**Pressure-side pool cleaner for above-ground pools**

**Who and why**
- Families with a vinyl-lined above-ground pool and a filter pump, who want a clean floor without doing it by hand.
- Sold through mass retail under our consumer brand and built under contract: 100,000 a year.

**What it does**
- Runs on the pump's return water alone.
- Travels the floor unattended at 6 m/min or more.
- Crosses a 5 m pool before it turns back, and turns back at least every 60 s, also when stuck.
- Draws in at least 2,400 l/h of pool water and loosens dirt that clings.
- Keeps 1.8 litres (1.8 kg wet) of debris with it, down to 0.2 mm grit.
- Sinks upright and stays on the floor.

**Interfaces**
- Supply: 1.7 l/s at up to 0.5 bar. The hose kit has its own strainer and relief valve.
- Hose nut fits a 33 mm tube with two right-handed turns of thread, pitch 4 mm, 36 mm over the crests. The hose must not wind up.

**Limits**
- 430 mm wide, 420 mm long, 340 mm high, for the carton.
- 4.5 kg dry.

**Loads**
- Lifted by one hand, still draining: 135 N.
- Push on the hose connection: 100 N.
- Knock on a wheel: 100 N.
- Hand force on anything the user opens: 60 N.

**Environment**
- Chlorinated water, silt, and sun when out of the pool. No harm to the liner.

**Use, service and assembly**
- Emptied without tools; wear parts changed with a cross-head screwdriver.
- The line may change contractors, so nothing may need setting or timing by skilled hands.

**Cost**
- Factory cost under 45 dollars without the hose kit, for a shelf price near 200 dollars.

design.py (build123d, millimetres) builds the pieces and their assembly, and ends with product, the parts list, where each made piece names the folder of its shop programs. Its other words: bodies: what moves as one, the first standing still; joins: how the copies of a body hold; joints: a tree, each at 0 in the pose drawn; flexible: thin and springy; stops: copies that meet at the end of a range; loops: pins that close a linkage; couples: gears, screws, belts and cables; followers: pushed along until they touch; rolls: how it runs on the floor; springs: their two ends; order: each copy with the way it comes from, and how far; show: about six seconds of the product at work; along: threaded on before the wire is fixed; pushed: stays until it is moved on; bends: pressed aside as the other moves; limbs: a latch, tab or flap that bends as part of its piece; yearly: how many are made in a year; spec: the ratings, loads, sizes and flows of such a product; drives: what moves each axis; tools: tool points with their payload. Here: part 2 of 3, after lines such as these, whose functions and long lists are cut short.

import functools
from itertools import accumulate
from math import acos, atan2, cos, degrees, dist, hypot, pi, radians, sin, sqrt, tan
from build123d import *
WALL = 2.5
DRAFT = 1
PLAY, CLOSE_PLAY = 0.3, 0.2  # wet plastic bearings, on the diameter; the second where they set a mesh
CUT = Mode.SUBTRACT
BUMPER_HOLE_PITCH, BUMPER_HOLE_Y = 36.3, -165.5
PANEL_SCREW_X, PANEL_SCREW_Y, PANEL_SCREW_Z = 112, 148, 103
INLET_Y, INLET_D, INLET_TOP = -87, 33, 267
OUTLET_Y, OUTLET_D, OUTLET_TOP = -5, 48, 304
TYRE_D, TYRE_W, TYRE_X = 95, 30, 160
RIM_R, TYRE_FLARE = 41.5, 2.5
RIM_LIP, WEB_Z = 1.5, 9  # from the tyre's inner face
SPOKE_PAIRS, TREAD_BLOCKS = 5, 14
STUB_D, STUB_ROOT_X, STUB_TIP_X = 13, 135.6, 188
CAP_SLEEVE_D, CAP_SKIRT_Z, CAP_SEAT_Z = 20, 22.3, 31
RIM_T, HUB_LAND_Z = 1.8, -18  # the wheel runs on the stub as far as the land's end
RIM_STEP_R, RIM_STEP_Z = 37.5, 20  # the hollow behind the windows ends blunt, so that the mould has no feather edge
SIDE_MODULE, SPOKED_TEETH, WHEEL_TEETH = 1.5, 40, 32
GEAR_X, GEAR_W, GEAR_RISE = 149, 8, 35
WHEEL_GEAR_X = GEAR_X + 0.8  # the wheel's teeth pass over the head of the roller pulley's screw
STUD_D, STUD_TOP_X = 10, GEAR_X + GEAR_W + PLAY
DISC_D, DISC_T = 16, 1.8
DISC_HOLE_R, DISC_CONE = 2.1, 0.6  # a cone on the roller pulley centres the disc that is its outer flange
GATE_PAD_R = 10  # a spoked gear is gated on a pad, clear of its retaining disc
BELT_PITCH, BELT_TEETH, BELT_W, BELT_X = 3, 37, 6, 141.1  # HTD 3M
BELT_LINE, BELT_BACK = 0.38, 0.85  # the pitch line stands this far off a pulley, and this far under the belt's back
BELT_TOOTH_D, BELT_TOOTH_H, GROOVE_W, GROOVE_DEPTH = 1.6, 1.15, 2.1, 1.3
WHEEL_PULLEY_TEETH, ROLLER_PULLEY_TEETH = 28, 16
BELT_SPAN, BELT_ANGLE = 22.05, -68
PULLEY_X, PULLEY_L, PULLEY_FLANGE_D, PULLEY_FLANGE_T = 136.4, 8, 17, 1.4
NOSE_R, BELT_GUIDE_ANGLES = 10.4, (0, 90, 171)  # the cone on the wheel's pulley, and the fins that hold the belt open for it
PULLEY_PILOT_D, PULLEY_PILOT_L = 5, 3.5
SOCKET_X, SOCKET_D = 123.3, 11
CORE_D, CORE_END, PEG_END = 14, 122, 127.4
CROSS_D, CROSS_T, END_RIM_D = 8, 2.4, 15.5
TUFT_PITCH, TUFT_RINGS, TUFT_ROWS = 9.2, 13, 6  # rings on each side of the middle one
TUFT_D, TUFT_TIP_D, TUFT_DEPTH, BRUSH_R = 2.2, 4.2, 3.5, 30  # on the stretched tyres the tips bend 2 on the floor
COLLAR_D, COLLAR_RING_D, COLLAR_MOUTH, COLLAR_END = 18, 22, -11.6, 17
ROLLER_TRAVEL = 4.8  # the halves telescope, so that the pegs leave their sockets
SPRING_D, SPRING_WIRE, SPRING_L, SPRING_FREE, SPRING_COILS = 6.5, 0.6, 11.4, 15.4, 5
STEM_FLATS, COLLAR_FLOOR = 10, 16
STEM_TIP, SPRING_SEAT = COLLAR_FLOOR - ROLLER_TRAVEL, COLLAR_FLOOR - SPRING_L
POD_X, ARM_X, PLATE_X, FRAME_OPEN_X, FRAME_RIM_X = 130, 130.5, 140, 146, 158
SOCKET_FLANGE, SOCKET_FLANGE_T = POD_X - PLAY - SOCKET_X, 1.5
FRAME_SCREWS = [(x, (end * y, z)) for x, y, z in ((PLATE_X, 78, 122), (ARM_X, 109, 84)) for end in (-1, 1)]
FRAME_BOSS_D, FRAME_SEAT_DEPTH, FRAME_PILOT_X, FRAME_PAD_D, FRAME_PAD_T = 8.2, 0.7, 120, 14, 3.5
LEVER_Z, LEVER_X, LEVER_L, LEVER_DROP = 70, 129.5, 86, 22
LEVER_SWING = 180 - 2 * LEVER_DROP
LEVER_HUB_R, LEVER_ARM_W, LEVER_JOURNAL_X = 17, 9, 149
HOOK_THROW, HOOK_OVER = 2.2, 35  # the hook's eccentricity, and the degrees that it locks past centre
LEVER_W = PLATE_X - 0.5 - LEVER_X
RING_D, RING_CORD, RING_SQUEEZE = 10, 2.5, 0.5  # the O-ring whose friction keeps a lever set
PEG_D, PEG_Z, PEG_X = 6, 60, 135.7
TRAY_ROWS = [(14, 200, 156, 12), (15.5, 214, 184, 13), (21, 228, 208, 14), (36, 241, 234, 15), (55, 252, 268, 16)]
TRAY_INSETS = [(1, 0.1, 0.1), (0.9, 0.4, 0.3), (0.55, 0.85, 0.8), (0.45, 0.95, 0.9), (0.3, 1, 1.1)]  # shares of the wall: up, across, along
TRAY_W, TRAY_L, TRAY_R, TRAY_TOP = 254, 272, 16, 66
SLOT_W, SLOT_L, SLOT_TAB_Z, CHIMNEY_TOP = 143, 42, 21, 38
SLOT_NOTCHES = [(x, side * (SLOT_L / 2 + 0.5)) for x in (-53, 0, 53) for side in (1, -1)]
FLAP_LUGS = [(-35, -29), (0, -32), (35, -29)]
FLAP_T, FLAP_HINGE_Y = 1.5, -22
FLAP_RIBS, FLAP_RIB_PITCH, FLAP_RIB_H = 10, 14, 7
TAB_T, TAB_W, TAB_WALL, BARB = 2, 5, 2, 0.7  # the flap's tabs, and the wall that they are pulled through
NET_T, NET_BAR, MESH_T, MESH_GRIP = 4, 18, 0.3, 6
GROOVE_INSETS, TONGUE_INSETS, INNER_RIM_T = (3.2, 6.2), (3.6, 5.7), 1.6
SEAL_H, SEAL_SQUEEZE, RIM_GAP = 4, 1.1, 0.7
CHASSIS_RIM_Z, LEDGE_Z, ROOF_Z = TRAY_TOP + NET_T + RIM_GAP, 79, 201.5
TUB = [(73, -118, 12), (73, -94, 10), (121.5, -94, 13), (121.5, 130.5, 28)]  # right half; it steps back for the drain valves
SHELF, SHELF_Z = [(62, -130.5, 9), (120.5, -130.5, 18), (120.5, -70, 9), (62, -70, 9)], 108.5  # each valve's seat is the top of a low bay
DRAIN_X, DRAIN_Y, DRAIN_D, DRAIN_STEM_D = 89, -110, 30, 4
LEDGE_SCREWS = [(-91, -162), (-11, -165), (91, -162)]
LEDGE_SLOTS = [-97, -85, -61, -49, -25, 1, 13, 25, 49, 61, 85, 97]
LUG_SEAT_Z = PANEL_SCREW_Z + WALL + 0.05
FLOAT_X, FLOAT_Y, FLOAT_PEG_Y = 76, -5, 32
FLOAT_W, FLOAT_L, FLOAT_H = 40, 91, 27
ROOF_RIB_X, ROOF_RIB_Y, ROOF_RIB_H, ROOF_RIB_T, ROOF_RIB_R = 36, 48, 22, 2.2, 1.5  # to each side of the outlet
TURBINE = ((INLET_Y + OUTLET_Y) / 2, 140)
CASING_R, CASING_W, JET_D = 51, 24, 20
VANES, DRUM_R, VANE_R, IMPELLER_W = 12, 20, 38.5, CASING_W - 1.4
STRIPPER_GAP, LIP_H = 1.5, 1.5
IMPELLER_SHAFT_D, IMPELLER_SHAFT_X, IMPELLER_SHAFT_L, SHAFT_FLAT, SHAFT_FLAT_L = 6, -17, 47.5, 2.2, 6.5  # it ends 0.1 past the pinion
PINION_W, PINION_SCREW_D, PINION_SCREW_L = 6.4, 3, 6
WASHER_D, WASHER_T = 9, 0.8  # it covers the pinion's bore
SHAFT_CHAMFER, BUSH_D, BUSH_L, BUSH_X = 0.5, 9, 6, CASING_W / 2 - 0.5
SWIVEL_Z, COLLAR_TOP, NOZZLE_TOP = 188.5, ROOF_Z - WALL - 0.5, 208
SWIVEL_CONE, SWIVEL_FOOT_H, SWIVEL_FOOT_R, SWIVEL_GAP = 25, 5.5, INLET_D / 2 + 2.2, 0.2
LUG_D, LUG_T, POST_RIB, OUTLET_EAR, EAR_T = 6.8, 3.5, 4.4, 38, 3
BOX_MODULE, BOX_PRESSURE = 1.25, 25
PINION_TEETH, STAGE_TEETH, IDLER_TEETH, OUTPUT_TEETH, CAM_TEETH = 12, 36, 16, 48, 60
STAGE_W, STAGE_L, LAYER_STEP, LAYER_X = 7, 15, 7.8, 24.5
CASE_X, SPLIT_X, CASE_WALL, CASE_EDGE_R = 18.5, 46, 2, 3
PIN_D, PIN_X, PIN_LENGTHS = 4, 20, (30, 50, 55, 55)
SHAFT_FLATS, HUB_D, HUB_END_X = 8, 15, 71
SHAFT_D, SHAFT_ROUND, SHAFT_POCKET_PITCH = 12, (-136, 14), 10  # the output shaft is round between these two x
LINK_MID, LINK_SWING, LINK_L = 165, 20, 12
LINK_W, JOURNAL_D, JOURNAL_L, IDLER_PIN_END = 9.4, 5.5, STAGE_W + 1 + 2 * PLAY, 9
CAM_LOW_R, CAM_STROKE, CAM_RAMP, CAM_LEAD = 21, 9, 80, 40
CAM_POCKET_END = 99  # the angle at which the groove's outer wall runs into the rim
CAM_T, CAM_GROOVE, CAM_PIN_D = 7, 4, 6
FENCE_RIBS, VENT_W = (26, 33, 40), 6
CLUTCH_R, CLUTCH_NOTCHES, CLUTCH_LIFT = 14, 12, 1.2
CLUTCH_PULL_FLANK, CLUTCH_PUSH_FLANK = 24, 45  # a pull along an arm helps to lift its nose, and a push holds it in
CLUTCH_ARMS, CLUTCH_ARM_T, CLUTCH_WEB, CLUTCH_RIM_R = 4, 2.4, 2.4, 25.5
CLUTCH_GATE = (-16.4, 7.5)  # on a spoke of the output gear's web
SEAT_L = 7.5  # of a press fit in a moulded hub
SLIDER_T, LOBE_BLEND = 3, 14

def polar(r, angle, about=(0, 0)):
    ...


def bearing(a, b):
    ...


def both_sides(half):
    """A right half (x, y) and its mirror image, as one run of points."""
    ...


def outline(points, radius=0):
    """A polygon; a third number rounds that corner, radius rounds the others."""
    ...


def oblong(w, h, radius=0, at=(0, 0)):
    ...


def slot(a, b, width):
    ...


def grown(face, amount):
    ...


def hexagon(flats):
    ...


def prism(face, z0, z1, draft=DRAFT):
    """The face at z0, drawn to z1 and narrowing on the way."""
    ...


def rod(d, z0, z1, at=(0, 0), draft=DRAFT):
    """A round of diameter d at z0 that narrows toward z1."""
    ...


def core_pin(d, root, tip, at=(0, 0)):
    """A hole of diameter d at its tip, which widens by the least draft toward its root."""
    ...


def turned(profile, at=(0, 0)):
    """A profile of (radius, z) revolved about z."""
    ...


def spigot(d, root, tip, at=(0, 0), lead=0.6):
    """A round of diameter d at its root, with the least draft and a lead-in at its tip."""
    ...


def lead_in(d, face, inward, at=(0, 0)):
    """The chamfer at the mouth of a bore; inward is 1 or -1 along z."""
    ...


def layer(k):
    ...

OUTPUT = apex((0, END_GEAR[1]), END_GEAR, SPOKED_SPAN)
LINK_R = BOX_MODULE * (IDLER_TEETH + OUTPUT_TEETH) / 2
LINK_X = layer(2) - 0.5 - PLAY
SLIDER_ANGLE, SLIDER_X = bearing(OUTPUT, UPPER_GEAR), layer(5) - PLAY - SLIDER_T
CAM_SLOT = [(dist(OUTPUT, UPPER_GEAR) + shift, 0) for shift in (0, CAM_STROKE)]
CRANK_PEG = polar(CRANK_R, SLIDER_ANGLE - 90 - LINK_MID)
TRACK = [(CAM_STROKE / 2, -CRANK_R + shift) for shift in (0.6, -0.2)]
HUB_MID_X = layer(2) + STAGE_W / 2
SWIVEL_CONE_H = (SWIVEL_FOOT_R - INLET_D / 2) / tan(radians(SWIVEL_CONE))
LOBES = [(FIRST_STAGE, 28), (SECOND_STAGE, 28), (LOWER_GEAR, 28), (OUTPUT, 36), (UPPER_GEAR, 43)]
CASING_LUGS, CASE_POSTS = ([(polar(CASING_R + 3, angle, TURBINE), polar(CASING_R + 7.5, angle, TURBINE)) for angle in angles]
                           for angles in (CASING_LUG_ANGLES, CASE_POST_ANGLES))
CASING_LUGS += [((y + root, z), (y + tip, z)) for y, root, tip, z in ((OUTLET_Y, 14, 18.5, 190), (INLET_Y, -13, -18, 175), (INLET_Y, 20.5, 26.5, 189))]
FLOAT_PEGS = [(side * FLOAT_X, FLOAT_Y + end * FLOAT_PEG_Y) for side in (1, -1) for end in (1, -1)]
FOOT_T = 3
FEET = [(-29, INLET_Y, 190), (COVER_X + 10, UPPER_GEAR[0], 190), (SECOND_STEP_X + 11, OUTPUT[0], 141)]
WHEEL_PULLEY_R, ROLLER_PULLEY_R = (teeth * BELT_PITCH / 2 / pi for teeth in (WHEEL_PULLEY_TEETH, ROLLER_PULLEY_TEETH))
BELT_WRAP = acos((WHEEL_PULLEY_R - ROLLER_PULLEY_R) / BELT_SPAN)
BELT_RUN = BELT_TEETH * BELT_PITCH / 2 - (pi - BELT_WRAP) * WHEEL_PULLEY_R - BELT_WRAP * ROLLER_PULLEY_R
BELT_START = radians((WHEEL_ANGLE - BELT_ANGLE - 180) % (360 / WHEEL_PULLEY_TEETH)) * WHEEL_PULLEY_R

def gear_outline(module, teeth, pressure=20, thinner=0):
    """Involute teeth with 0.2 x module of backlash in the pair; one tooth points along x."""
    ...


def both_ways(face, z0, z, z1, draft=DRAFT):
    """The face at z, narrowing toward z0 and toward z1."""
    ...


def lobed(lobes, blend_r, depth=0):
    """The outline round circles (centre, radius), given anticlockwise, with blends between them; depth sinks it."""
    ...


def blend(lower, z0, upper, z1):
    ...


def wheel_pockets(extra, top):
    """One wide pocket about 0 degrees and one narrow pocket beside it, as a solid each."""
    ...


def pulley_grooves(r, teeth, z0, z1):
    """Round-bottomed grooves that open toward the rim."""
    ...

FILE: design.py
def make_wheel():
    gear, pulley, tube = WHEEL_GEAR_X - TYRE_X, STUB_ROOT_X + PLAY - TYRE_X, WHEEL_PULLEY_R - BELT_LINE - 0.07
    barb = [(RIM_R - 0.3, 23.5), (RIM_R - 0.06, 24)]  # it bites into the tyre
    with BuildPart() as room:
        add(turned([(22, -1), (RIM_R - RIM_T, -1), (RIM_R - RIM_T - 0.2, RIM_STEP_Z), (RIM_STEP_R, RIM_STEP_Z),
                    (RIM_STEP_R - 0.1, 27), (33.4, 27), (33, WEB_Z - 1), (22, WEB_Z - 1)]))
        with PolarLocations(0, SPOKE_PAIRS):
            add(wheel_pockets(1.6, 28), mode=CUT)
    with BuildPart() as wheel:
        add(turned([(0, 0), (RIM_R + 0.8, 0), (RIM_R + 0.78, RIM_LIP), (RIM_R, RIM_LIP), *barb,
                    (RIM_R - 0.3, TYRE_W - 0.5, 1), (33.5, TYRE_W + 5.6, 8), (19, TYRE_W + 3), (0, TYRE_W + 3)]))
        add(room.part, mode=CUT)
        add(blend(gear_outline(SIDE_MODULE, WHEEL_TEETH, thinner=0.12), gear, gear_outline(SIDE_MODULE, WHEEL_TEETH, thinner=-0.1), WEB_Z - 0.5))
        add(turned([(0, gear - 1), (20.3, gear - 1), (19.6, WEB_Z - 1), (18.5, 20, 1), (0, 20)]), mode=CUT)
        add(rod(2 * tube, pulley, 20.5, draft=-0.55))
        add(pulley_grooves(WHEEL_PULLEY_R, WHEEL_PULLEY_TEETH, pulley - 1, gear), mode=CUT)
        with PolarLocations(0, SPOKE_PAIRS):
            add(wheel_pockets(0, 36), mode=CUT)
            add(prism(oblong(5, 10, 1.5, (29, 0)), WEB_Z + 2, WEB_Z - 2, 0), mode=CUT)
            add(Rot(0, 0, 180 / SPOKE_PAIRS) * prism(oblong(4.6, 4.4, 1, (28.8, 0)), WEB_Z + 2, WEB_Z - 2, 0), mode=CUT)
        add([rod(33.8, 36, CAP_SKIRT_Z - PLAY), rod(CAP_SLEEVE_D + PLAY, CAP_SKIRT_Z - PLAY, HUB_LAND_Z, draft=0.5),
             rod(STUB_D + PLAY, pulley, HUB_LAND_Z, draft=0.5)], mode=CUT)
        # Lead-ins for the stub and for the belt
        add(turned([(0, pulley - 1), (8.9, pulley - 1), (6.3, pulley + 1.6), (0, pulley + 1.6)]), mode=CUT)
        add(turned([(0, HUB_LAND_Z - 1), (7, HUB_LAND_Z - 1), (9, HUB_LAND_Z), (0, HUB_LAND_Z)]), mode=CUT)
        add(turned([(NOSE_R, pulley - 1), (tube + 1, pulley - 1), (tube + 1, pulley + 3), (NOSE_R, pulley)]), mode=CUT)
    return wheel.part


def make_tyre():
    """Its bore is moulded 2% under the rim; stretched over it, the tread stands 0.8 further out."""
    r = TYRE_D / 2
    with BuildPart() as tyre:
        add(turned([(RIM_R + 1.1, 0), (r - 0.7, 0, 3.5), (r, TYRE_W / 2 - 4, 100), (r, TYRE_W / 2 + 4, 100), (r - 0.7, TYRE_W, 3.5),
                    (RIM_R - 0.3, TYRE_W), (RIM_R - 1.25, TYRE_W - TYRE_FLARE), (RIM_R - 0.95, RIM_LIP), (RIM_R + 1.08, RIM_LIP)]))
        # The seam round the middle of the tread
        add(turned([(r - 0.3, TYRE_W / 2), (r + 0.3, TYRE_W / 2 - 0.9), (r + 0.3, TYRE_W / 2 + 0.9)]), mode=CUT)
        for side, stagger in ((1, 0), (-1, 180 / TREAD_BLOCKS)):
            block = outline([(y, TYRE_W / 2 + side * z) for y, z in ((-5, 2.5), (-2, 2.5), (3, 9), (4.5, 16), (-2.5, 16), (-2.5, 9))])
            with PolarLocations(0, TREAD_BLOCKS, stagger):
                add(Plane.YZ * prism(block, r + 0.5, r - 0.8, 0), mode=CUT)
    return tyre.part


def make_hub_cap():
    """Clamped on the stub's end; its sleeve is the wheel's outer bearing."""
    tip = STUB_TIP_X - TYRE_X
    with BuildPart() as cap:
        add(turned([(2.6, tip), (6.2, tip), (6.45, 4), (CAP_SLEEVE_D / 2 - 0.5, 4), (CAP_SLEEVE_D / 2 - 0.15, 5), (CAP_SLEEVE_D / 2 + 0.06, 30.4), (13.9, 30.4),
                    (14.1, CAP_SKIRT_Z), (16.3, CAP_SKIRT_Z), (16.1, 33.4, 1), (7.3, 33.4), (7.1, CAP_SEAT_Z), (2.6, CAP_SEAT_Z)]))
        add(prism(oblong(2, 2.3, 0, (6.1, 0)), tip + 0.5, tip - 5))
        with PolarLocations(11.7, 6):
            with Locations((0, 0, 36.1)):
                Sphere(3.7, mode=CUT)
    return cap.part


def make_spoked_gear(hub=False):
    mid, inner, outer = GEAR_W / 2, *((8.7, 6.8) if hub else (8.2, 8.2))
    with BuildPart() as gear:
        extrude(gear_outline(SIDE_MODULE, SPOKED_TEETH), GEAR_W)
        for face, web, boss in ((0, mid - 1.5, inner), (GEAR_W, mid + 1.5, outer)):
            add(turned([(boss, face), (25.6, face), (25.4, web), (boss + 0.1, web)]), mode=CUT)
        with BuildSketch() as windows:
            Circle(23.3)
            Circle(11.5, mode=CUT)
            with PolarLocations(16, 5):
                Rectangle(20, 4, mode=CUT)
            fillet(windows.vertices(), 2.5)
        extrude(amount=GEAR_W, mode=CUT)
        add(prism(slot((outer - 1, 0), (GATE_PAD_R, 0), 2.8), mid, GEAR_W))
        if hub:
            add(spigot(HUB_D, 0, PLATE_X - GEAR_X - 1))
            add([prism(hexagon(SHAFT_FLATS + 0.3), GEAR_W, mid, 0.5), prism(hexagon(SHAFT_FLATS + 0.5), PLATE_X - GEAR_X - 1, mid, 0.5)], mode=CUT)
        else:
            add([rod(STUD_D + PLAY, 0, GEAR_W, draft=0.5), lead_in(STUD_D + PLAY, 0, 1)], mode=CUT)
    return gear.part


def make_drive_gear():
    return make_spoked_gear(hub=True)


def make_retaining_disc():
    sink = DISC_CONE + CLOSE_PLAY / 2
    with BuildPart() as retainer:
        add(turned([(DISC_HOLE_R, sink), (DISC_HOLE_R + sink, 0), (DISC_D / 2, 0), (DISC_D / 2 - 0.1, DISC_T, 0.6), (DISC_HOLE_R, DISC_T)]))
    return retainer.part


def make_roller_pulley():
    with BuildPart() as pulley:
        add(rod(2 * (ROLLER_PULLEY_R - BELT_LINE) - 0.06, PULLEY_FLANGE_T, PULLEY_L, draft=0))
        add(pulley_grooves(ROLLER_PULLEY_R, ROLLER_PULLEY_TEETH, PULLEY_L + 1, 1), mode=CUT)
        add([rod(PULLEY_FLANGE_D, 0, PULLEY_FLANGE_T), *(prism(oblong(2, 2.4, 0, (side * 4.2, 0)), 0, -2, 0) for side in (1, -1))])
        add(rod(2 * (DISC_HOLE_R + DISC_CONE), PULLEY_L, PULLEY_L + DISC_CONE, draft=45))
        add([core_pin(3.1, 0, PULLEY_L + DISC_CONE), core_pin(PULLEY_PILOT_D + 0.1, 0, PULLEY_PILOT_L + 0.3)], mode=CUT)
        add(turned([(3.3, PULLEY_L), (4.8, PULLEY_L), (4.7, PULLEY_PILOT_L), (3.6, PULLEY_PILOT_L)]), mode=CUT)
    return pulley.part


def cross(play=0):
    """The section of a roller's peg, or with play of its socket."""
    long, short = (CROSS_D + play) / 2, (CROSS_T + play) / 2
    return outline([polar(hypot(*point), bearing((0, 0), point) + 90 * k) for k in range(4) for point in ((long, -short), (long, short), (short, short))])


def make_roller_socket():
    neck, length = SOCKET_FLANGE - SOCKET_FLANGE_T, PULLEY_X - SOCKET_X
    with BuildPart() as socket:
        add([prism(hexagon(14), neck, 0), rod(20, neck, SOCKET_FLANGE), spigot(SOCKET_D, SOCKET_FLANGE, length, lead=0.3),
             spigot(PULLEY_PILOT_D, length, length + PULLEY_PILOT_L, lead=0.3)])
        add([prism(cross(0.4), 0, PEG_END - SOCKET_X, 0.5), core_pin(2.2, length + PULLEY_PILOT_L, PEG_END - SOCKET_X)], mode=CUT)
        add([prism(oblong(3, 2.6, 0, (side * 4.5, 0)), length, length - 2.2, 0) for side in (1, -1)], mode=CUT)
        add(blend(cross(1.6), 0, cross(0.2), 0.7), mode=CUT)
    return socket.part


def belt_teeth():
    """The middle of each tooth, with the wheel at the origin and the roller along x."""
    big, small, wrap = WHEEL_PULLEY_R, ROLLER_PULLEY_R, degrees(BELT_WRAP)
    under, half = BELT_LINE + BELT_TOOTH_H - BELT_TOOTH_D / 2, BELT_TEETH * BELT_PITCH / 2
    for k in range(BELT_TEETH):
        run = BELT_START + k * BELT_PITCH
        side, run = (-1, run) if run < half else (1, 2 * half - run)
        beyond = run - (pi - BELT_WRAP) * big
        if beyond < 0:
            x, y = polar(big - under, 180 - degrees(run / big))
        elif beyond < BELT_RUN:
            x, y = polar(beyond / BELT_RUN * BELT_SPAN * sin(BELT_WRAP), wrap - 90, polar(big - under, wrap))
        else:
            x, y = polar(small - under, wrap - degrees((beyond - BELT_RUN) / small), (BELT_SPAN, 0))
        yield x, side * y


def belt_loop(extra):
    """The area inside a line that runs extra outside the belt's pitch line."""
    big, small, wrap = WHEEL_PULLEY_R + extra, ROLLER_PULLEY_R + extra, degrees(BELT_WRAP)
    with BuildSketch() as sketch:
        with BuildLine():
            a = ThreePointArc(polar(big, wrap), (-big, 0), polar(big, -wrap))
            b = ThreePointArc(*(polar(small, angle, (BELT_SPAN, 0)) for angle in (wrap, 0, -wrap)))
            Line(a @ 0, b @ 0)
            Line(a @ 1, b @ 1)
        make_face()
    return sketch.face()


def make_belt():
    """An endless belt with a tension cord, drawn as it lies on its pulleys."""
    with BuildPart() as belt:
        with BuildSketch():
            add(belt_loop(BELT_BACK))
            add(belt_loop(-BELT_LINE), mode=CUT)
            with Locations(*belt_teeth()):
                Circle(BELT_TOOTH_D / 2)
        extrude(amount=BELT_W / 2, both=True)
    return belt.part


def tuft_root(ring):
    """The three middle rings of tufts stand on the collar."""
    return COLLAR_RING_D if abs(ring) < 2 else CORE_D


def tuft_places(rings):
    """Where each tuft's foot stands, row by row."""
    return [(ring, Plane((*polar(tuft_root(ring) / 2 - TUFT_DEPTH, angle), ring * TUFT_PITCH), x_dir=(0, 0, 1), z_dir=(*polar(1, angle), 0)).location)
            for angle in range(0, 360, 360 // TUFT_ROWS) for ring in rings]


def roller_core(way):
    """The ribbed bar from the second ring of tufts to the peg."""
    start = 2 * TUFT_PITCH - 2
    with BuildPart() as core:
        add(turned([(0, way * (start - 0.3)), (CORE_D / 2, way * start), (CORE_D / 2, way * (CORE_END - 0.5)), (0, way * (CORE_END - 0.5))]))
        add(turned([(0, way * (CORE_END - 1.2)), (END_RIM_D / 2, way * (CORE_END - 1)), (END_RIM_D / 2, way * (CORE_END - 0.3)), (0, way * CORE_END)]))
        add(prism(cross(), way * (CORE_END - 1), way * PEG_END, 0))
        for side in (1, -1):
            pocket = Plane.XZ * prism(oblong(7.2, 5.4, 0.6, (4.8, 0)), side * 7.5, side * CROSS_T / 2)
            with Locations(*((x, 0, way * (ring + 0.5) * TUFT_PITCH) for ring in range(2, TUFT_RINGS) for x in (0, -9.6))):
                add(pocket, mode=CUT)
    return core.part


def tuft_holes(rings):
    hole = turned([(0, -0.66), (TUFT_D / 2, 0), (TUFT_D / 2, TUFT_DEPTH + 1), (0, TUFT_DEPTH + 1)])
    return [place * hole for _, place in tuft_places(rings)]


COLLAR_RINGS, STEM_RINGS = range(-1, TUFT_RINGS + 1), range(-TUFT_RINGS, -1)


def collar_bore():
    """A long hexagon that guides the stem and turns it."""
    mouth = blend(hexagon(STEM_FLATS + 1.2), COLLAR_MOUTH, hexagon(STEM_FLATS), COLLAR_MOUTH + 0.6)
    return prism(hexagon(STEM_FLATS + 0.12), COLLAR_MOUTH, COLLAR_FLOOR, 0.5) + mouth

def stem_bore():
    """Cores the stem out, with a seat for the spring."""
    return core_pin(4.6, STEM_TIP, COLLAR_MOUTH - ROLLER_TRAVEL) + core_pin(SPRING_D + 0.3, STEM_TIP, SPRING_SEAT)


def make_collar_half(drilled=True):
    with BuildPart() as half:
        add(roller_core(1))
        add(turned([(0, COLLAR_MOUTH), (COLLAR_D / 2, COLLAR_MOUTH), (COLLAR_D / 2, COLLAR_END - 0.3), (0, COLLAR_END)]))
        # The two ribs along the collar
        add([Plane.XZ * prism(oblong(3.4, COLLAR_END - COLLAR_MOUTH - 2, 1, (0, (COLLAR_END + COLLAR_MOUTH) / 2)), side * 7, side * 10.2, 2) for side in (1, -1)])
        with Locations(*((0, 0, ring * TUFT_PITCH) for ring in (-1, 0, 1))):
            add(turned([(7, -2.1), (COLLAR_RING_D / 2, -1.9), (COLLAR_RING_D / 2, 1.9), (7, 2.1)]))
        add(collar_bore(), mode=CUT)
        if drilled:
            add(tuft_holes(COLLAR_RINGS), mode=CUT)
    return half.part


def make_stem_half(drilled=True):
    with BuildPart() as half:
        add(roller_core(-1))
        # It tapers as the collar's bore does, with 0.1 of play a side
        add(prism(hexagon(STEM_FLATS), COLLAR_MOUTH - ROLLER_TRAVEL, STEM_TIP, 0.5))
        chamfer(half.faces().sort_by(Axis.Z)[-1].edges(), 0.4)
        add(stem_bore(), mode=CUT)
        if drilled:
            add(tuft_holes(STEM_RINGS), mode=CUT)
    return half.part


def make_tuft_row(rings):
    """One row of tufts along a roller's half; each is a bundle of nylon filaments that splay into a thin cone"""
    root, tip = TUFT_D / 2 + 0.05, TUFT_TIP_D / 2
    with BuildPart() as row:
        for ring, place in tuft_places(rings)[:len(rings)]:
            length = BRUSH_R - tuft_root(ring) / 2 + TUFT_DEPTH
            add(place * turned([(0, 0), (root, 0), (root, TUFT_DEPTH), (tip, length),
                                (tip - 0.5, length), (root - 0.5, TUFT_DEPTH), (0, TUFT_DEPTH)]))
    return row.part


def make_roller_spring():
    with BuildPart() as spring:
        with BuildSketch():
            Circle(SPRING_D / 2)
            Circle(SPRING_D / 2 - SPRING_WIRE, mode=CUT)
        extrude(amount=SPRING_L)
    return spring.part


def make_latch_lever():
    """Its hub is an eccentric hook. It draws the tray's peg up against the seal, 0.3 further at dead centre than at its stop."""
    width, locked = LEVER_W, 90 - LEVER_DROP
    centre, half = polar(HOOK_THROW, locked - HOOK_OVER + 180), LEVER_ARM_W / 2
    hook_r = dist(centre, polar(LEVER_Z - PEG_Z, locked)) + PEG_D / 2
    web, tip, groove = width - 3, LEVER_L, PLATE_X - LEVER_X - RING_CORD + RING_SQUEEZE
    with BuildPart() as lever:
        add(rod(2 * LEVER_HUB_R + 0.6, width, 0, polar(1.5, locked - HOOK_OVER + 180)))
        add(prism(outline([(8, -half - 3), (30, -half, 40), (tip, -half, 3), (tip, half + 12, 2),
                           (tip - 7, half + 12, 2), (tip - 10, half, 3), (30, half, 40), (8, half + 3)]), width, 1))
        add(rod(2 * hook_r + 0.1, -1, web, centre, 0.5), mode=CUT)
        add(Rot(0, 0, locked - LEVER_SWING) * prism(oblong(12, PEG_D + 4, 0, (LEVER_HUB_R, 0)), -1, web), mode=CUT)
        add(rod(RING_D + 2 * RING_CORD + 1.2, width + 1, groove), mode=CUT)
        add([rod(12, web, 0), spigot(RING_D, groove, LEVER_JOURNAL_X - LEVER_X, lead=0.4)])
        add([rod(7, -1, web - 1), core_pin(2.6, LEVER_JOURNAL_X - LEVER_X, web - 1)], mode=CUT)
        with Locations(*((x, 0) for x in (30, 49.8, 69.6))):
            add(prism(oblong(18, 4.4, 1), width + 1, 3.5), mode=CUT)
        add(prism(oblong(3, 8, 1, (17.6, 0)), width + 1, 3.5), mode=CUT)
        add(prism(oblong(3, 15.5, 1, (tip - 3.9, 6)), width + 1, 3.5), mode=CUT)
        # Finger grooves
        with Locations(*((tip + 0.2, y) for y in (4, 8, 12))):
            add(rod(1.8, 0, width + 1, draft=0.5), mode=CUT)
    return lever.part


def make_friction_ring():
    with BuildPart() as ring:
        Torus((RING_D + RING_CORD) / 2, RING_CORD / 2)
    return ring.part


def tray_body(depth):
    """The basin as a solid, depth under its skin."""
    sections = []
    for k, (z, width, length, radius) in enumerate(TRAY_ROWS):
        lift, across, along = TRAY_INSETS[k]
        sections.append(Pos(0, 0, z + depth * lift) * oblong(width - 2 * depth * across, length - 2 * depth * along, radius - depth).outer_wire())
    with BuildPart() as body:
        add(Solid.make_loft(sections))
        if depth:
            add(prism(oblong(TRAY_W - 2 * depth - 1.2, TRAY_L - 2 * depth - 1.2, TRAY_R - depth),
                      TRAY_TOP + 1, TRAY_ROWS[-1][0] + depth * TRAY_INSETS[-1][0]))
        else:
            add(both_ways(oblong(TRAY_W, TRAY_L, TRAY_R), TRAY_ROWS[-1][0], PEG_Z, TRAY_TOP))
    return body.part


def lock_signs():
    """The moulded arrow that shows a lever's way, between an open and a shut padlock."""
    with BuildSketch() as signs:
        add(outline([(0, -41), (6, -31), (2.5, -31), (2.5, 31), (6, 31), (0, 41), (-6, 31), (-2.5, 31), (-2.5, -31), (-6, -31)]))
        for body_y, shackle in ((62, (0, 55)), (-51, (8, -58))):
            with Locations(shackle):
                Circle(5.5)
                Circle(3.3, mode=CUT)
            with Locations((0, body_y)):
                Rectangle(14, 11)
                Circle(1.8, mode=CUT)
    return Pos(-82, 0) * signs.sketch


def slot_mouth():
    """The suction slot below its catches, the sunk land round it, the notches in its edges, and the pockets under the flap's tabs."""
    under = TRAY_ROWS[0][0] - 1
    pockets = [prism(oblong(4.2, 10.6, 1.5, at), under, CHIMNEY_TOP - TAB_WALL) for at in FLAP_LUGS]
    land = prism(oblong(SLOT_W + 4, SLOT_L + 11, 2), under, TRAY_ROWS[0][0] + 0.4)
    return [land, prism(oblong(SLOT_W, SLOT_L, 1), under, SLOT_TAB_Z), *pockets,
            *(prism(oblong(7, 6, 0.8, at), under, SLOT_TAB_Z - 1.5) for at in SLOT_NOTCHES)]


def make_tray():
    floor = TRAY_ROWS[0][0]
    with BuildPart() as ribs:  # behind the pegs
        add([prism(oblong(16, 2, 0, (side * (TRAY_W / 2 - 2), y)), 36, TRAY_TOP - 3, 0.55) for side in (1, -1) for y in (-4, 4)])
        add(tray_body(WALL / 2), mode=Mode.INTERSECT)
    with BuildPart() as tray:
        add(tray_body(0))
        add(tray_body(WALL), mode=CUT)
        add(ribs.part)
        add(prism(oblong(SLOT_W + 5.6, SLOT_L + 5.6, 3), floor + 1, CHIMNEY_TOP))
        with Locations(*SLOT_NOTCHES):
            add(prism(oblong(11.4, 10.4, 2), floor + 1, SLOT_TAB_Z + 1))
        with Locations(*FLAP_LUGS):
            add(prism(oblong(8.4, 15, 3), floor + 1, CHIMNEY_TOP))
            add(prism(oblong(TAB_T + 0.2, TAB_W + 0.2), CHIMNEY_TOP + 1, CHIMNEY_TOP - TAB_WALL, 0), mode=CUT)
        add([*slot_mouth(), prism(oblong(SLOT_W + 0.3, SLOT_L + 0.3, 1), CHIMNEY_TOP + 1, SLOT_TAB_Z)], mode=CUT)
        # Catches for the strip-brush holders
        with PolarLocations(0, 2):
            add(prism(oblong(12, 17, 0, (SLOT_W / 2 - 4, 0)), SLOT_TAB_Z, SLOT_TAB_Z - 2.2, 0))
            add([prism(oblong(15, 5, 0, (x, SLOT_L / 2 - 1)), SLOT_TAB_Z, SLOT_TAB_Z - 1.4, 0) for x in (-41, 41)])
            add([prism(face, floor + 0.5, floor - 0.7, 0) for face in lock_signs().faces()])
            add(Plane.YZ * turned([(0, TRAY_W / 2 - 1.5), (PEG_D / 2, TRAY_W / 2 - 1.5),
                                   (PEG_D / 2, PEG_X - 0.6), (PEG_D / 2 - 0.6, PEG_X), (0, PEG_X)], (0, PEG_Z)))
    return tray.part


def make_flap():
    """Non-return flap over the slot; it bends up behind its three barbed tabs. Its ribs bridge the slot under the water's weight."""
    half, hook = TAB_W / 2, -TAB_WALL
    tab = outline(both_sides([(half - 1, hook - 3), (half + BARB, hook - 0.5), (half + BARB, hook), (half, hook), (half, 0)]))
    with BuildPart() as flap:
        add(prism(outline([(-46, -39, 3), (46, -39, 3), (54, -25), (75, -25, 3), (75, 25, 3), (-75, 25, 3), (-75, -25, 3), (-54, -25)]),
                  0, FLAP_T, 0))
        add([prism(oblong(SLOT_W - 12, SLOT_L - 10, 3), 0, -1.5, 0)])
        add(prism(oblong(SLOT_W - 16, SLOT_L - 14, 1.5), -1.5, 0, 0), mode=CUT)
        with GridLocations(FLAP_RIB_PITCH, 0, FLAP_RIBS, 1):
            add(prism(slot((0, FLAP_HINGE_Y + 1.1), (0, 23.5), 1.8), FLAP_T, FLAP_T + FLAP_RIB_H))
        with Locations(*FLAP_LUGS):
            add(Plane.YZ * prism(tab, -TAB_T / 2, TAB_T / 2, 0))
    return flap.part


def make_drain_valve():
    """A soft disc on a barbed stem: suction holds it shut, and it lifts to empty the tub as the cleaner leaves the water."""
    r, stem = DRAIN_D / 2, DRAIN_STEM_D / 2
    with BuildPart() as valve:
        add(turned([(0, -WALL - 3.5), (stem - 0.8, -WALL - 3.5), (stem + BARB, -WALL - 0.5),
                    (stem + BARB, -WALL), (stem, -WALL), (stem, 0), (r, 0), (r, 0.8), (stem + 1, 1.6), (0, 1.6)]))
    return valve.part


def rim_line(inset):
    """The tray's outline, drawn in by inset."""
    return oblong(TRAY_W - 2 * inset, TRAY_L - 2 * inset, max(TRAY_R + 2.5 - inset, 5))


def rim_wall(outer, inner, root, tip, draft=DRAFT):
    """A wall between two insets from the tray's outline."""
    return prism(rim_line(outer), root, tip, draft) - prism(rim_line(inner), root, tip, -draft)


def make_rim_seal():
    """Sponge strip in the chassis's groove: it shuts the joint, takes up the mouldings' scatter and is the latches' spring"""
    with BuildPart() as seal:
        add(rim_wall(*GROOVE_INSETS, 0, SEAL_H, 0))
    return seal.part


def make_mesh():
    with BuildPart() as mesh:
        extrude(rim_line(NET_BAR - MESH_GRIP), MESH_T)
    return mesh.part


def make_net_frame():
    """Its lip lines it up on the tray. Its tongue presses the seal, and hooks behind the chassis's inner rim against the mesh's pull."""
    with BuildPart() as frame:
        add(prism(oblong(TRAY_W - 1, TRAY_L - 1, TRAY_R), 0, NET_T))
        add(rim_wall(*TONGUE_INSETS, 0, -2.5, 4))
        add(rim_wall(*TONGUE_INSETS, NET_T, LEDGE_Z - SEAL_H + SEAL_SQUEEZE - TRAY_TOP, 2))
        add(prism(rim_line(NET_BAR), 0, NET_T, 0), mode=CUT)
        add(Pos(0, 0, (NET_T - MESH_T) / 2) * make_mesh(), mode=CUT)
    return frame.part


def chassis_body(depth):
    """The tub as a solid, depth under its skin."""
    with BuildPart() as body:
        add(prism(grown(outline(both_sides(TUB)), -depth), LEDGE_Z - 1, ROOF_Z - depth, 2))
        fillet(body.edges().group_by(Axis.Z)[-1], 9 - depth)
        bay = prism(grown(outline(SHELF), -depth), LEDGE_Z - 1, SHELF_Z - depth, 2)
        bay = bay.fillet(3.7 - depth, bay.edges().group_by(Axis.Z)[-1])
        add([bay, bay.mirror(Plane.YZ)])
        if depth:
            add(prism(oblong(TRAY_W - 2 * depth - 1, TRAY_L - 2 * depth - 1, TRAY_R - depth), CHASSIS_RIM_Z - 1, LEDGE_Z + WALL - depth))
        else:
            add(both_ways(oblong(TRAY_W - 1, TRAY_L - 1, TRAY_R), CHASSIS_RIM_Z, LEDGE_Z + WALL / 2, LEDGE_Z + WALL))
    return body.part


def sideways(side, solid):
    """Lays a feature drawn in (y, z) along x, on the right or the left."""
    return Plane.YZ * solid if side > 0 else (Plane.YZ * solid).mirror(Plane.YZ)


def panel_lug(side):
    """A boss behind the tub, on a web, for one of the rear panel's screws."""
    seat, x, skirt = LUG_SEAT_Z, side * PANEL_SCREW_X, (TRAY_L - 1) / 2
    with BuildPart() as lug:
        add(rod(8.4, seat, seat + 13, (x, PANEL_SCREW_Y)))
        add(prism(oblong(2.6, 30, 0, (x, PANEL_SCREW_Y - 16)), seat, seat + 11, 0.6))
        add(blend(oblong(3.1, 21, 0, (x, skirt - 10.5)), LEDGE_Z + WALL / 2, oblong(2.6, 23, 0, (x, skirt - 9.5)), seat))
    return lug.part


def shaft_hole(side):
    return sideways(side, rod(SHAFT_FLATS + 3 if side > 0 else SHAFT_D + 1.2, 125, 112, OUTPUT))


def drain_windows():
    """A spoked seat, with a hole for the valve's stem."""
    with BuildSketch() as windows:
        Circle(DRAIN_D / 2 - 2.5)
        Circle(4.2, mode=CUT)
        with PolarLocations(8, 6):
            Rectangle(12, 1.8, mode=CUT)
        Circle(DRAIN_STEM_D / 2 + 0.1)
    return windows.sketch


def long_foot_core():
    """Hollows the longest of the drive's posts from above."""
    return rod(6, ROOF_Z + 1, FEET[2][2] + 14, FEET[2][:2])


def roof_ribs():
    """Four ribs carry the suction on the roof. They stand on top, where they trap no air, and run down to its edges."""
    lines = [((-111, y), (111, y)) for y in (OUTLET_Y - ROOF_RIB_Y, OUTLET_Y + ROOF_RIB_Y)] + [((x, -107), (x, 120)) for x in (-ROOF_RIB_X, ROOF_RIB_X)]
    ribs = []
    for a, b in lines:
        foot, crest = (oblong(dist(a, b) - run, t) for run, t in ((0, ROOF_RIB_T), (70, ROOF_RIB_T - 0.5)))
        root = outline(both_sides([(4, -1), (4, -0.05), (ROOF_RIB_T / 2 - 0.1, -0.05, ROOF_RIB_R), (ROOF_RIB_T / 2 - 0.1, ROOF_RIB_R + 0.3)]))
        place = Pos((a[0] + b[0]) / 2, (a[1] + b[1]) / 2, ROOF_Z) * Rot(0, 0, bearing(a, b))
        ribs += [place * blend(foot, -1, crest, ROOF_RIB_H), place * (Plane.YZ * prism(root, 6 - dist(a, b) / 2, dist(a, b) / 2 - 6, 0))]
    return ribs


def make_chassis():
    under = ROOF_Z - WALL
    with BuildPart() as tub:
        add(chassis_body(0))
        with BuildSketch(Plane.XY.offset(LEDGE_Z)):
            add(outline([(-112, -133.5), (112, -133.5), (112, -168, 3), (60, -176, 300), (-60, -176, 300), (-112, -168, 3)]))
            with Locations(*((x, -151) for x in LEDGE_SLOTS)):
                SlotOverall(16, 3.6, rotation=90, mode=CUT)
            with Locations(*LEDGE_SCREWS):
                Circle(1.95, mode=CUT)
            with Locations(*((k * BUMPER_HOLE_PITCH, BUMPER_HOLE_Y - 2) for k in (-2, -1, 1, 2))):
                Circle(2, mode=CUT)
        extrude(amount=WALL)
        for side in (1, -1):
            add([panel_lug(side), *(sideways(side, rod(FRAME_BOSS_D, x + FRAME_SEAT_DEPTH, 117, at, -DRAFT)) for x, at in FRAME_SCREWS)])
        add([rod(13, ROOF_Z - 1, ROOF_Z + 18, at) for at in FLOAT_PEGS])
        for rib in roof_ribs():
            add(rib)
        add(chassis_body(WALL), mode=CUT)
        add(rim_wall(GROOVE_INSETS[1], GROOVE_INSETS[1] + INNER_RIM_T, LEDGE_Z, CHASSIS_RIM_Z, 0.55))
        # Drains the field between the ribs
        add(rod(3, under - 1, ROOF_Z + 1, (ROOF_RIB_X - 8, OUTLET_Y + ROOF_RIB_Y - 8), 0), mode=CUT)
        add([rod(8.2 + (under - z) / 30, under + 1, z, (x, y)) for x, y, z in FEET])
        add([rod(7, under + 1, under - 4.5, (0, OUTLET_Y + way * OUTLET_EAR)) for way in (1, -1)])
        add([core_pin(2.6, z - 1, min(z + 14, ROOF_Z + 1), (x, y)) for x, y, z in FEET], mode=CUT)
        add(long_foot_core(), mode=CUT)
        add([rod(2.3, under - 6, ROOF_Z + 1, (0, OUTLET_Y + way * OUTLET_EAR), 0) for way in (1, -1)], mode=CUT)
        add([rod(OUTLET_D + 9, under - 1, ROOF_Z + 1, (0, OUTLET_Y), 0), rod(INLET_D + 3.8, under - 1, ROOF_Z + 1, (0, INLET_Y), 0)], mode=CUT)
        for side in (1, -1):
            add([sideways(side, core_pin(2.6, x + 2, FRAME_PILOT_X, at)) for x, at in FRAME_SCREWS], mode=CUT)
            add(shaft_hole(side), mode=CUT)
            add(core_pin(2.7, LUG_SEAT_Z, LUG_SEAT_Z + 11, (side * PANEL_SCREW_X, PANEL_SCREW_Y)), mode=CUT)
            add([Pos(side * DRAIN_X, DRAIN_Y) * prism(face, SHELF_Z - WALL - 1, SHELF_Z + 1, 0) for face in drain_windows().faces()], mode=CUT)
        add([rod(8.6, under - 1, ROOF_Z + 16, at) for at in FLOAT_PEGS], mode=CUT)
    return tub.part


def make_float():
    """Two of them bring the weight under water down to about 2 N, and keep the cleaner upright as it sinks"""
    with BuildPart() as block:
        add(prism(oblong(FLOAT_W, FLOAT_L, 10), 0, FLOAT_H, 2))
        fillet(block.edges().group_by(Axis.Z)[-1], 4)
        add([rod(12.55, 0, FLOAT_H, (0, end * FLOAT_PEG_Y)) for end in (1, -1)], mode=CUT)
    return block.part


def upright(profile, y):
    """A pipe about a vertical axis, in the turbine's frame, where x is y and y is z."""
    return Pos(y, 0) * (Plane.XZ.rotated((180, 0, 0)) * turned(profile))


def turbine_body(depth):
    """Casing, inlet and jet nozzle as a solid; at depth = WALL it is the water's way."""
    skin, centre_z, past = WALL - depth, TURBINE[1], 2 if depth else 0
    jet, bore, top = JET_D / 2 + skin, INLET_D / 2 - WALL + skin, COLLAR_TOP + past
    with BuildPart() as body:
        half = CASING_W / 2 + skin
        add(turned([(0, -half), (CASING_R + skin - 0.25, -half, 1 + skin), (CASING_R + skin, 0),
                    (CASING_R + skin - 0.25, half, 1 + skin), (0, half)], TURBINE))
        # The flat top runs close over the vanes, so that the water goes round under them
        add(both_ways(oblong(140, 100, 0, (TURBINE[0], centre_z + VANE_R + STRIPPER_GAP + skin - 50)), -20, 0, 20, 0.55), mode=Mode.INTERSECT)
        # The collar's cone runs on 1 under the spigot's foot
        collar, neck, flange = SWIVEL_FOOT_R + SWIVEL_GAP + skin, INLET_D / 2 + SWIVEL_GAP + skin, SWIVEL_Z + SWIVEL_FOOT_H
        swivel = [(bore, SWIVEL_Z - 1.2 - skin), (neck - tan(radians(SWIVEL_CONE)) * (1 + 0.8 * skin), SWIVEL_Z - 1 - skin),
                  (collar, SWIVEL_Z + SWIVEL_CONE_H - 0.2 * skin), (collar, flange + 0.2 + skin), (neck, flange + 0.35 + skin), (neck, top)]
        add(upright([(0, centre_z - 2), (jet - 4, centre_z - 2), (jet - 0.3, centre_z + 10),
                     (jet, SWIVEL_Z - 7 - 0.6 * skin), *swivel, (0, top)], INLET_Y))
        add(upright([(0, centre_z - 2), (jet - 4, centre_z - 2), (jet - 0.3, centre_z + 10),
                     (jet + 1, centre_z + 44), (jet - 1, NOZZLE_TOP + past), (0, NOZZLE_TOP + past)], OUTLET_Y))
    return body.part


def screw_lug(root, at, height, rib):
    """A boss, and the rib that ties it to the casing."""
    return [rod(LUG_D, 0, height, at, 0.55), prism(slot(polar(1, bearing(at, root), root), at, rib), 0, min(height, CASING_W / 2 + 1), 0.55)]


def casing_ribs(side):
    """Spokes that keep a face flat under the pump's pressure."""
    ends = [polar(min(CASING_R - 3, (VANE_R + 1) / max(sin(radians(angle)), 0.1)), angle, TURBINE) for angle in range(0, 360, 30)]
    height = CASE_X - PLAY if side > 0 else -CASE_X - 1.5
    return [prism(slot(polar(BUSH_D / 2 + 1.5, bearing(TURBINE, end), TURBINE), end, 1.8), side * (CASING_W / 2 + 1), height, 0.55) for end in ends]


def lap(depth, height):
    """The joint's lip or rebate, from the water's way out to depth under the skin."""
    below_ports = oblong(200, 200, 0, (TURBINE[0], ROOF_Z - WALL - 102))
    return prism((turbine_body(depth) & below_ports).face(), 0, height, 0)


def foot(place, root):
    """A channel that stands out from root, and carries one of the drive's three screws in its web."""
    x, y, z = place
    channel = [(6.8, 0), (6.8, -12), (4.3, -12), (4.3, -FOOT_T - 0.1)]
    return prism(Pos(y, z + 0.1) * outline(both_sides(channel)), root, x + (6 if x > 0 else -6), 0.55)


def turbine_half(side):
    """The half on that side of the middle plane, with its bearing and lugs."""
    face = CASING_W / 2 + WALL
    with BuildPart() as half:
        add(turbine_body(0))
        split(bisect_by=Plane.XY, keep=Keep.TOP if side > 0 else Keep.BOTTOM)
        add([rod(BUSH_D + 4.1, side * (face - 1), side * (CASE_X + 2), TURBINE), *casing_ribs(side)])
        if side > 0:
            add([shape for root, at in CASING_LUGS for shape in screw_lug(root, at, 11, WALL)])
            add([shape for root, at in CASE_POSTS for shape in screw_lug(root, at, CASE_X, POST_RIB)])
            add([prism(slot(polar(CASING_R - 14, bearing(TURBINE, at), TURBINE), at, 2.6), face - 1.5, CASE_X - 2 * PLAY, 0.55) for _, at in CASE_POSTS])
            add(lap(WALL / 2 - 0.1, LIP_H + 0.2), mode=CUT)
        else:
            add([prism(slot(root, at, LUG_D + 0.8), 0, -LUG_T, 0.55) for root, at in CASING_LUGS])
            add([foot(FEET[0], -8), lap(WALL / 2 + 0.1, LIP_H)])
            add(lap(WALL, LIP_H), mode=CUT)
        add(turbine_body(WALL) & prism(oblong(400, 600), 0, side * 30, 0), mode=CUT)
        add([rod(BUSH_D, side * BUSH_X, side * (BUSH_X + BUSH_L), TURBINE, 0.55),
             prism(Pos(TURBINE) * bush_key(0.1), side * BUSH_X, side * (BUSH_X + 2.6), 0)], mode=CUT)
        if side > 0:
            add(rod(IMPELLER_SHAFT_D + 0.8, BUSH_X, CASE_X + 2, TURBINE), mode=CUT)
        add([core_pin(2.2, 0, 9, at) if side > 0 else rod(3.3, -4, 0, at, 0) for _, at in CASING_LUGS], mode=CUT)
        add([core_pin(2.1, CASE_X, 2.5, at) for _, at in CASE_POSTS] if side > 0 else foot_hole(FEET[0]), mode=CUT)
    return half.part


def foot_hole(place, above=1):
    x, y, z = place
    return Plane.XZ * rod(3.9, FOOT_T + 0.5 - z, -z - above, (y, x), 0)


def make_turbine_right():
    return turbine_half(1)


def make_turbine_left():
    return turbine_half(-1)


def bush_key(play=0):
    return oblong(2.4 + 2 * play, 2.4 + 2 * play, 0, (BUSH_D / 2 + 0.3, 0))


def make_shaft_bush():
    """Water-lubricated bearing of the impeller's shaft, keyed in its seat; its end takes the hub's thrust."""
    with BuildPart() as bush:
        add([spigot(BUSH_D + 0.08, 0, BUSH_L, lead=0.3), prism(bush_key(), 0, 2.4, 0)])
        add([core_pin(IMPELLER_SHAFT_D + 0.2, 0, BUSH_L), lead_in(IMPELLER_SHAFT_D, 0, 1)], mode=CUT)
    return bush.part


def make_impeller():
    half = IMPELLER_W / 2
    vane = outline([(DRUM_R - 1, -1.1), (VANE_R - 10, -1.1), (VANE_R - 0.9, -5, 0.5),
                    (VANE_R - 0.4, -2.9, 0.5), (VANE_R - 9.6, 1.1), (DRUM_R - 1, 1.1)])
    with BuildSketch() as paddles:
        Circle(DRUM_R)
        with PolarLocations(0, VANES):
            add(vane)
        fillet([v for v in paddles.vertices() if abs(hypot(v.X, v.Y) - DRUM_R) < 0.01], 1.1)
    with BuildPart() as impeller:
        add(both_ways(paddles.face(), -half, 0, half, 0.7))
        add([turned([(5.7, side * half), (5.9, side * 1.1, 1.1), (DRUM_R - 2.4, side * 1.1, 1.1), (DRUM_R - 2.2, side * half)]) for side in (1, -1)], mode=CUT)
        add([rod(IMPELLER_SHAFT_D - 0.08, -half - 1, SEAT_L - half, draft=0), core_pin(IMPELLER_SHAFT_D + 0.1, half + 1, SEAT_L - half)], mode=CUT)
    return impeller.part


def make_impeller_shaft():
    """Knurled under the impeller, with a flat for the pinion and a tapped end for its screw."""
    with BuildPart() as shaft:
        Cylinder(IMPELLER_SHAFT_D / 2, IMPELLER_SHAFT_L, align=(Align.CENTER, Align.CENTER, Align.MIN))
        chamfer(shaft.edges().filter_by(GeomType.CIRCLE), SHAFT_CHAMFER)
        with Locations((SHAFT_FLAT, 0, IMPELLER_SHAFT_L)):
            Box(3, 8, SHAFT_FLAT_L, align=(Align.MIN, Align.CENTER, Align.MAX), mode=CUT)
        add(rod(PINION_SCREW_D, IMPELLER_SHAFT_L + 1, IMPELLER_SHAFT_L - 8, draft=0), mode=CUT)  # drawn at the thread's full diameter
    return shaft.part


def make_pinion_washer():
    """Clamped on the shaft's end, it keeps the pinion on its flat."""
    with BuildPart() as washer:
        with BuildSketch():
            Circle(WASHER_D / 2)
            Circle(PINION_SCREW_D / 2 + 0.1, mode=CUT)
        extrude(amount=WASHER_T)
    return washer.part


def box_gear(teeth):
    return gear_outline(BOX_MODULE, teeth, BOX_PRESSURE)


def make_turbine_pinion():
    with BuildPart() as pinion:
        with BuildSketch():
            add(box_gear(PINION_TEETH))
            with BuildSketch(mode=CUT):
                Circle(IMPELLER_SHAFT_D / 2 + 0.06)
                with Locations((SHAFT_FLAT + 2.05, 0)):
                    Rectangle(4, 8, mode=CUT)
        extrude(amount=PINION_W)
    return pinion.part


def make_stage_gear():
    """Wheel and pinion in one; the same piece serves the reduction, the reversing pair and the timer."""
    rim = BOX_MODULE * (STAGE_TEETH / 2 - 1.25) - 2.2
    with BuildPart() as gear:
        extrude(box_gear(STAGE_TEETH), STAGE_W)
        add(turned([(4.8, 0), (rim, 0), (rim - 0.2, STAGE_W - 2.4), (5, STAGE_W - 2.4)]), mode=CUT)
        add(prism(box_gear(PINION_TEETH), STAGE_W, STAGE_L, 0))
        add([rod(PIN_D + CLOSE_PLAY, 0, STAGE_W, draft=0), core_pin(PIN_D + CLOSE_PLAY, STAGE_L, STAGE_W), lead_in(PIN_D + CLOSE_PLAY, 0, 1)], mode=CUT)
    return gear.part


def make_idler():
    with BuildPart() as idler:
        extrude(box_gear(IDLER_TEETH), STAGE_W + 1)
        add([turned([(4.9, face), (6.6, face), (6.5, web), (5, web)]) for face, web in ((0, 2.3), (STAGE_W + 1, STAGE_W - 1.3))], mode=CUT)
        add([rod(JOURNAL_D + CLOSE_PLAY, 0, STAGE_W + 1, draft=0), lead_in(JOURNAL_D + CLOSE_PLAY, 0, 1)], mode=CUT)
    return idler.part


def idler_pin_profile():
    r, short, long, lead = PIN_D / 2, -IDLER_PIN_END, JOURNAL_L + IDLER_PIN_END, SHAFT_CHAMFER
    return [(0, short), (r - lead, short), (r, short + lead), (r, 0), (JOURNAL_D / 2, 0),
            (JOURNAL_D / 2, JOURNAL_L), (r, JOURNAL_L), (r, long - lead), (r - lead, long), (0, long)]


def make_idler_pin():
    """Its journal spaces the two links, which are pressed on the knurls beside it."""
    with BuildPart() as pin:
        add(turned(idler_pin_profile()))
    return pin.part


def hub_d(x):
    """The clutch hub's diameter at x; the bores that run on it have the same draft."""
    return HUB_D - 2 * abs(x - HUB_MID_X) * tan(radians(0.55))


def clutch_tooth(play=0):
    """The nose of a clutch arm, or with play its notch, on the y axis; its steep flank faces the arm's root."""
    tip, base = CLUTCH_R - CLUTCH_LIFT, CLUTCH_R + 0.7
    push, pull = ([(side * (0.7 + play + (y - tip) * tan(radians(flank))), y) for y in (tip - 2 * play, base)]
                  for side, flank in ((1, CLUTCH_PUSH_FLANK), (-1, CLUTCH_PULL_FLANK)))
    return outline([*push, *reversed(pull)])

def make_output_gear():
    """It turns the clutch hub by four springy arms, which ratchet when a wheel jams; the timer runs on and reverses out of the jam."""
    width, arm_y = STAGE_W + 1, CLUTCH_R + 0.6 + CLUTCH_ARM_T / 2
    root, tip = 4 - CLUTCH_RIM_R, 3
    arm = oblong(tip - root, CLUTCH_ARM_T, 0, ((root + tip) / 2, arm_y))
    with BuildPart() as gear:
        with BuildSketch() as rim:
            add(box_gear(OUTPUT_TEETH))
            Circle(CLUTCH_RIM_R, mode=CUT)
            with PolarLocations(0, CLUTCH_ARMS):
                add([arm, clutch_tooth()])
            fillet([v for v in rim.vertices() if abs(hypot(v.X, v.Y) - CLUTCH_RIM_R) < 0.01 and min(abs(v.X), abs(v.Y)) > 1], 0.8)
        extrude(amount=width)
        with BuildSketch():
            Circle(CLUTCH_R - 2.6)
            with PolarLocations(0, CLUTCH_ARMS):
                add(oblong(19.5, 5.5, 0, (-15.5, 7.5)))
            Circle((HUB_D + CLOSE_PLAY) / 2, mode=CUT)
        extrude(amount=CLUTCH_WEB)
    return gear.part


def make_clutch_hub():
    """A notched wheel on a long sleeve, which is the journal for the output gear, both links, the slider and the two walls of the gearbox."""
    half = (STAGE_W + 1) / 2
    face = CLUTCH_WEB + 0.2 - half
    with BuildPart() as hub:
        with BuildSketch(Plane.XY.offset(face)):
            Circle(CLUTCH_R)
            with PolarLocations(0, CLUTCH_NOTCHES):
                add(clutch_tooth(0.1), mode=CUT)
        extrude(amount=half - face)
        add(turned([(7, face), (10.2, face), (10.1, half - 2.4), (7, half - 2.4)]), mode=CUT)
        ends = (CASE_X - 1 - HUB_MID_X, HUB_END_X - HUB_MID_X)
        add([spigot(HUB_D, 0, end, lead=0.4) for end in ends])
        for end in ends:
            add(prism(hexagon(SHAFT_FLATS + 0.15 + abs(end) * 2 * tan(radians(0.5))), end, 0, 0.5), mode=CUT)
    return hub.part


def link_groove():
    """A shallow groove across the link's arms, which clears the output gear's gate."""
    return turned([(hypot(*CLUTCH_GATE) + r, z) for r, z in ((-3.5, -0.5), (3.5, -0.5), (2.5, 0.5), (-2.5, 0.5))])


def make_link():
    """The two-eyed link that keeps the idler in mesh with the output gear. The slider swings the outer one by the peg on its crank."""
    with BuildPart() as link:
        add([prism(slot((0, 0), end, LINK_W), 0, LINK_L, 0.55) for end in ((LINK_R, 0), CRANK_PEG)])
        add([rod(HUB_D + 5.4, 0, LINK_L), spigot(CAM_PIN_D, LINK_L, LINK_L + SLIDER_T, CRANK_PEG, 0.3)])
        add(prism(oblong(LINK_R - 15.5, LINK_W - 4.2, 1, (LINK_R / 2 + 2.9, 0)), LINK_L, 2.4), mode=CUT)
        add(prism(slot(polar(12.4, bearing((0, 0), CRANK_PEG)), CRANK_PEG, LINK_W - 4.6), 0, LINK_L - 2.6), mode=CUT)
        add(rod(2.2, LINK_L - 3, LINK_L + 1, CRANK_PEG), mode=CUT)
        add(link_groove(), mode=CUT)
        add([rod(hub_d(LINK_X) + CLOSE_PLAY, 0, LINK_L, draft=0.55), rod(PIN_D - 0.08, 0, SEAT_L, (LINK_R, 0), 0),
             core_pin(PIN_D + 0.3, LINK_L, SEAT_L, (LINK_R, 0))], mode=CUT)
        add([lead_in(PIN_D - 0.4, 0, 1, (LINK_R, 0)), lead_in(HUB_D, 0, 1)], mode=CUT)
    return link.part


def make_slider():
    """Rides on the clutch hub and the cam's pin. Its peg follows the cam, and its cross slot pushes the link's crank within 10 degrees of square."""
    with BuildPart() as slider:
        with BuildSketch():
            add([slot((0, 0), (CAM_STROKE, 0), HUB_D + 8), slot((CAM_STROKE, 0), CAM_SLOT[1], 12), slot((CAM_STROKE / 2, 0), TRACK[1], CAM_PIN_D + 6)])
            add(outline([(-9, -4), (TRACK[1][0] - 5.5, TRACK[1][1]), (TRACK[1][0] + 5.5, TRACK[1][1]), (CAM_SLOT[1][0], -4)]))
            add([slot((0, 0), (CAM_STROKE, 0), hub_d(SLIDER_X) + CLOSE_PLAY), slot(*CAM_SLOT, PIN_D + PLAY), slot(*TRACK, CAM_PIN_D + CLOSE_PLAY)], mode=CUT)
        extrude(amount=SLIDER_T)
        peg = (CAM_SLOT[0][0] - CAM_LOW_R, 0)
        add(rod(CAM_PIN_D, SLIDER_T, SLIDER_T + CAM_GROOVE, peg, 0))
        add(rod(2, 0, SLIDER_T + 1, peg), mode=CUT)
        # A raised rim keeps the upper gear on its pin
        add(prism(slot(*CAM_SLOT, 9.6), 0, layer(2) + STAGE_L + PLAY - SLIDER_X))
        add(prism(slot(*CAM_SLOT, PIN_D + PLAY), SLIDER_T, -5, -0.5), mode=CUT)
    return slider.part


def cam_track(aside):
    """The area inside a line that runs aside mm out from the peg's path: two dwells and two ramps. The wall ahead of the peg falls
    away early, so that the first tooth that catches the idler snaps it into full mesh; both walls hold it again in the dwell."""
    def point(angle):
        share = min(max((angle - 90) / CAM_RAMP + 0.5, 0), 1)
        r, rate = CAM_LOW_R + CAM_STROKE * (1 - cos(pi * share)) / 2, CAM_STROKE * pi * sin(pi * share) / 2 / radians(CAM_RAMP)
        return polar(aside, angle - degrees(atan2(rate, r)), polar(r, angle))

    def ramp(side, lead):
        points = [point(90 + CAM_RAMP * (k / 12 - 0.5)) for k in range(13)]
        return [polar(hypot(*p), side * bearing((0, 0), p) + lead) for p in points]

    fall, rise = ramp(1, CAM_LEAD if aside < 0 else 0), ramp(-1, CAM_LEAD if aside > 0 else 0)
    with BuildSketch() as area:
        with BuildLine():
            Spline(fall)
            Spline(rise)
            ThreePointArc(fall[0], point(0), rise[0])
            ThreePointArc(fall[-1], point(180), rise[-1])
        make_face()
    return area.face()


def make_cam():
    groove = CAM_PIN_D / 2 + 0.15
    with BuildPart() as cam:
        extrude(box_gear(CAM_TEETH), CAM_T)
        with BuildSketch():
            add(cam_track(groove))
            add(cam_track(-groove), mode=CUT)
        extrude(amount=CAM_GROOVE, mode=CUT)
        with BuildSketch() as pockets:
            Circle(34)
            add(cam_track(groove + 2.4), mode=CUT)
            add(outline([(0, 0), polar(60, CAM_LEAD - CAM_POCKET_END), (60, 0), polar(60, CAM_POCKET_END)]), mode=Mode.INTERSECT)
            add(cam_track(-groove - 3))
            Circle(4.6, mode=CUT)
        extrude(amount=CAM_GROOVE, mode=CUT)
        # Only this hub rubs on the slider
        add(rod(8.8, 0, -0.2, draft=0))
        add([rod(PIN_D + 0.25, -1, CAM_T, draft=0), lead_in(PIN_D + 0.25, -0.2, 1)], mode=CUT)
    return cam.part


def gearbox_vents(way):
    """Notches in the joint: the air leaves at the crown of three lobes, and water and silt at the foot of three."""
    places = [(*LOBES[k], angle) for k, angle in ((0, 90), (3, 90), (4, 100), (1, -90), (2, -92), (3, -90))]
    return [Pos(centre) * Rot(0, 0, angle) * prism(oblong(6, VENT_W, 0, (r - 1, 0)), SPLIT_X, SPLIT_X + way * VENT_W / 2, 3) for centre, r, angle in places]


def gearbox_dish(steps, depth):
    """A half of the gearbox as a solid, depth under its skin; each step stands a little inside the one before."""
    with BuildPart() as dish:
        for k, (back, lobes) in enumerate(steps):
            way = 1 if back > SPLIT_X else -1
            step = prism(lobed(lobes, LOBE_BLEND, depth + 0.3 * k), SPLIT_X, back - way * depth)
            add(step.fillet(CASE_EDGE_R - depth, step.edges().group_by(Axis.Z)[-1 if way > 0 else 0]))
    return dish.part


def rooted(solid, floor):
    """A rib or boss that stands on the case's floor, with a fillet at its root."""
    box = solid.bounding_box()
    plate = prism(oblong(box.size.X + 6, box.size.Y + 6, 0, (box.center().X, box.center().Y)), floor, floor - CASE_WALL / 4, 0)
    body = (plate + solid).solid()
    roots = [edge for face in body.faces().filter_by(Plane.XY) if abs(face.center().Z - floor) < 0.01
             for edge in face.edges() if edge.distance_to(solid) < 0.01]
    return body.fillet(CASE_WALL / 2, roots) - plate
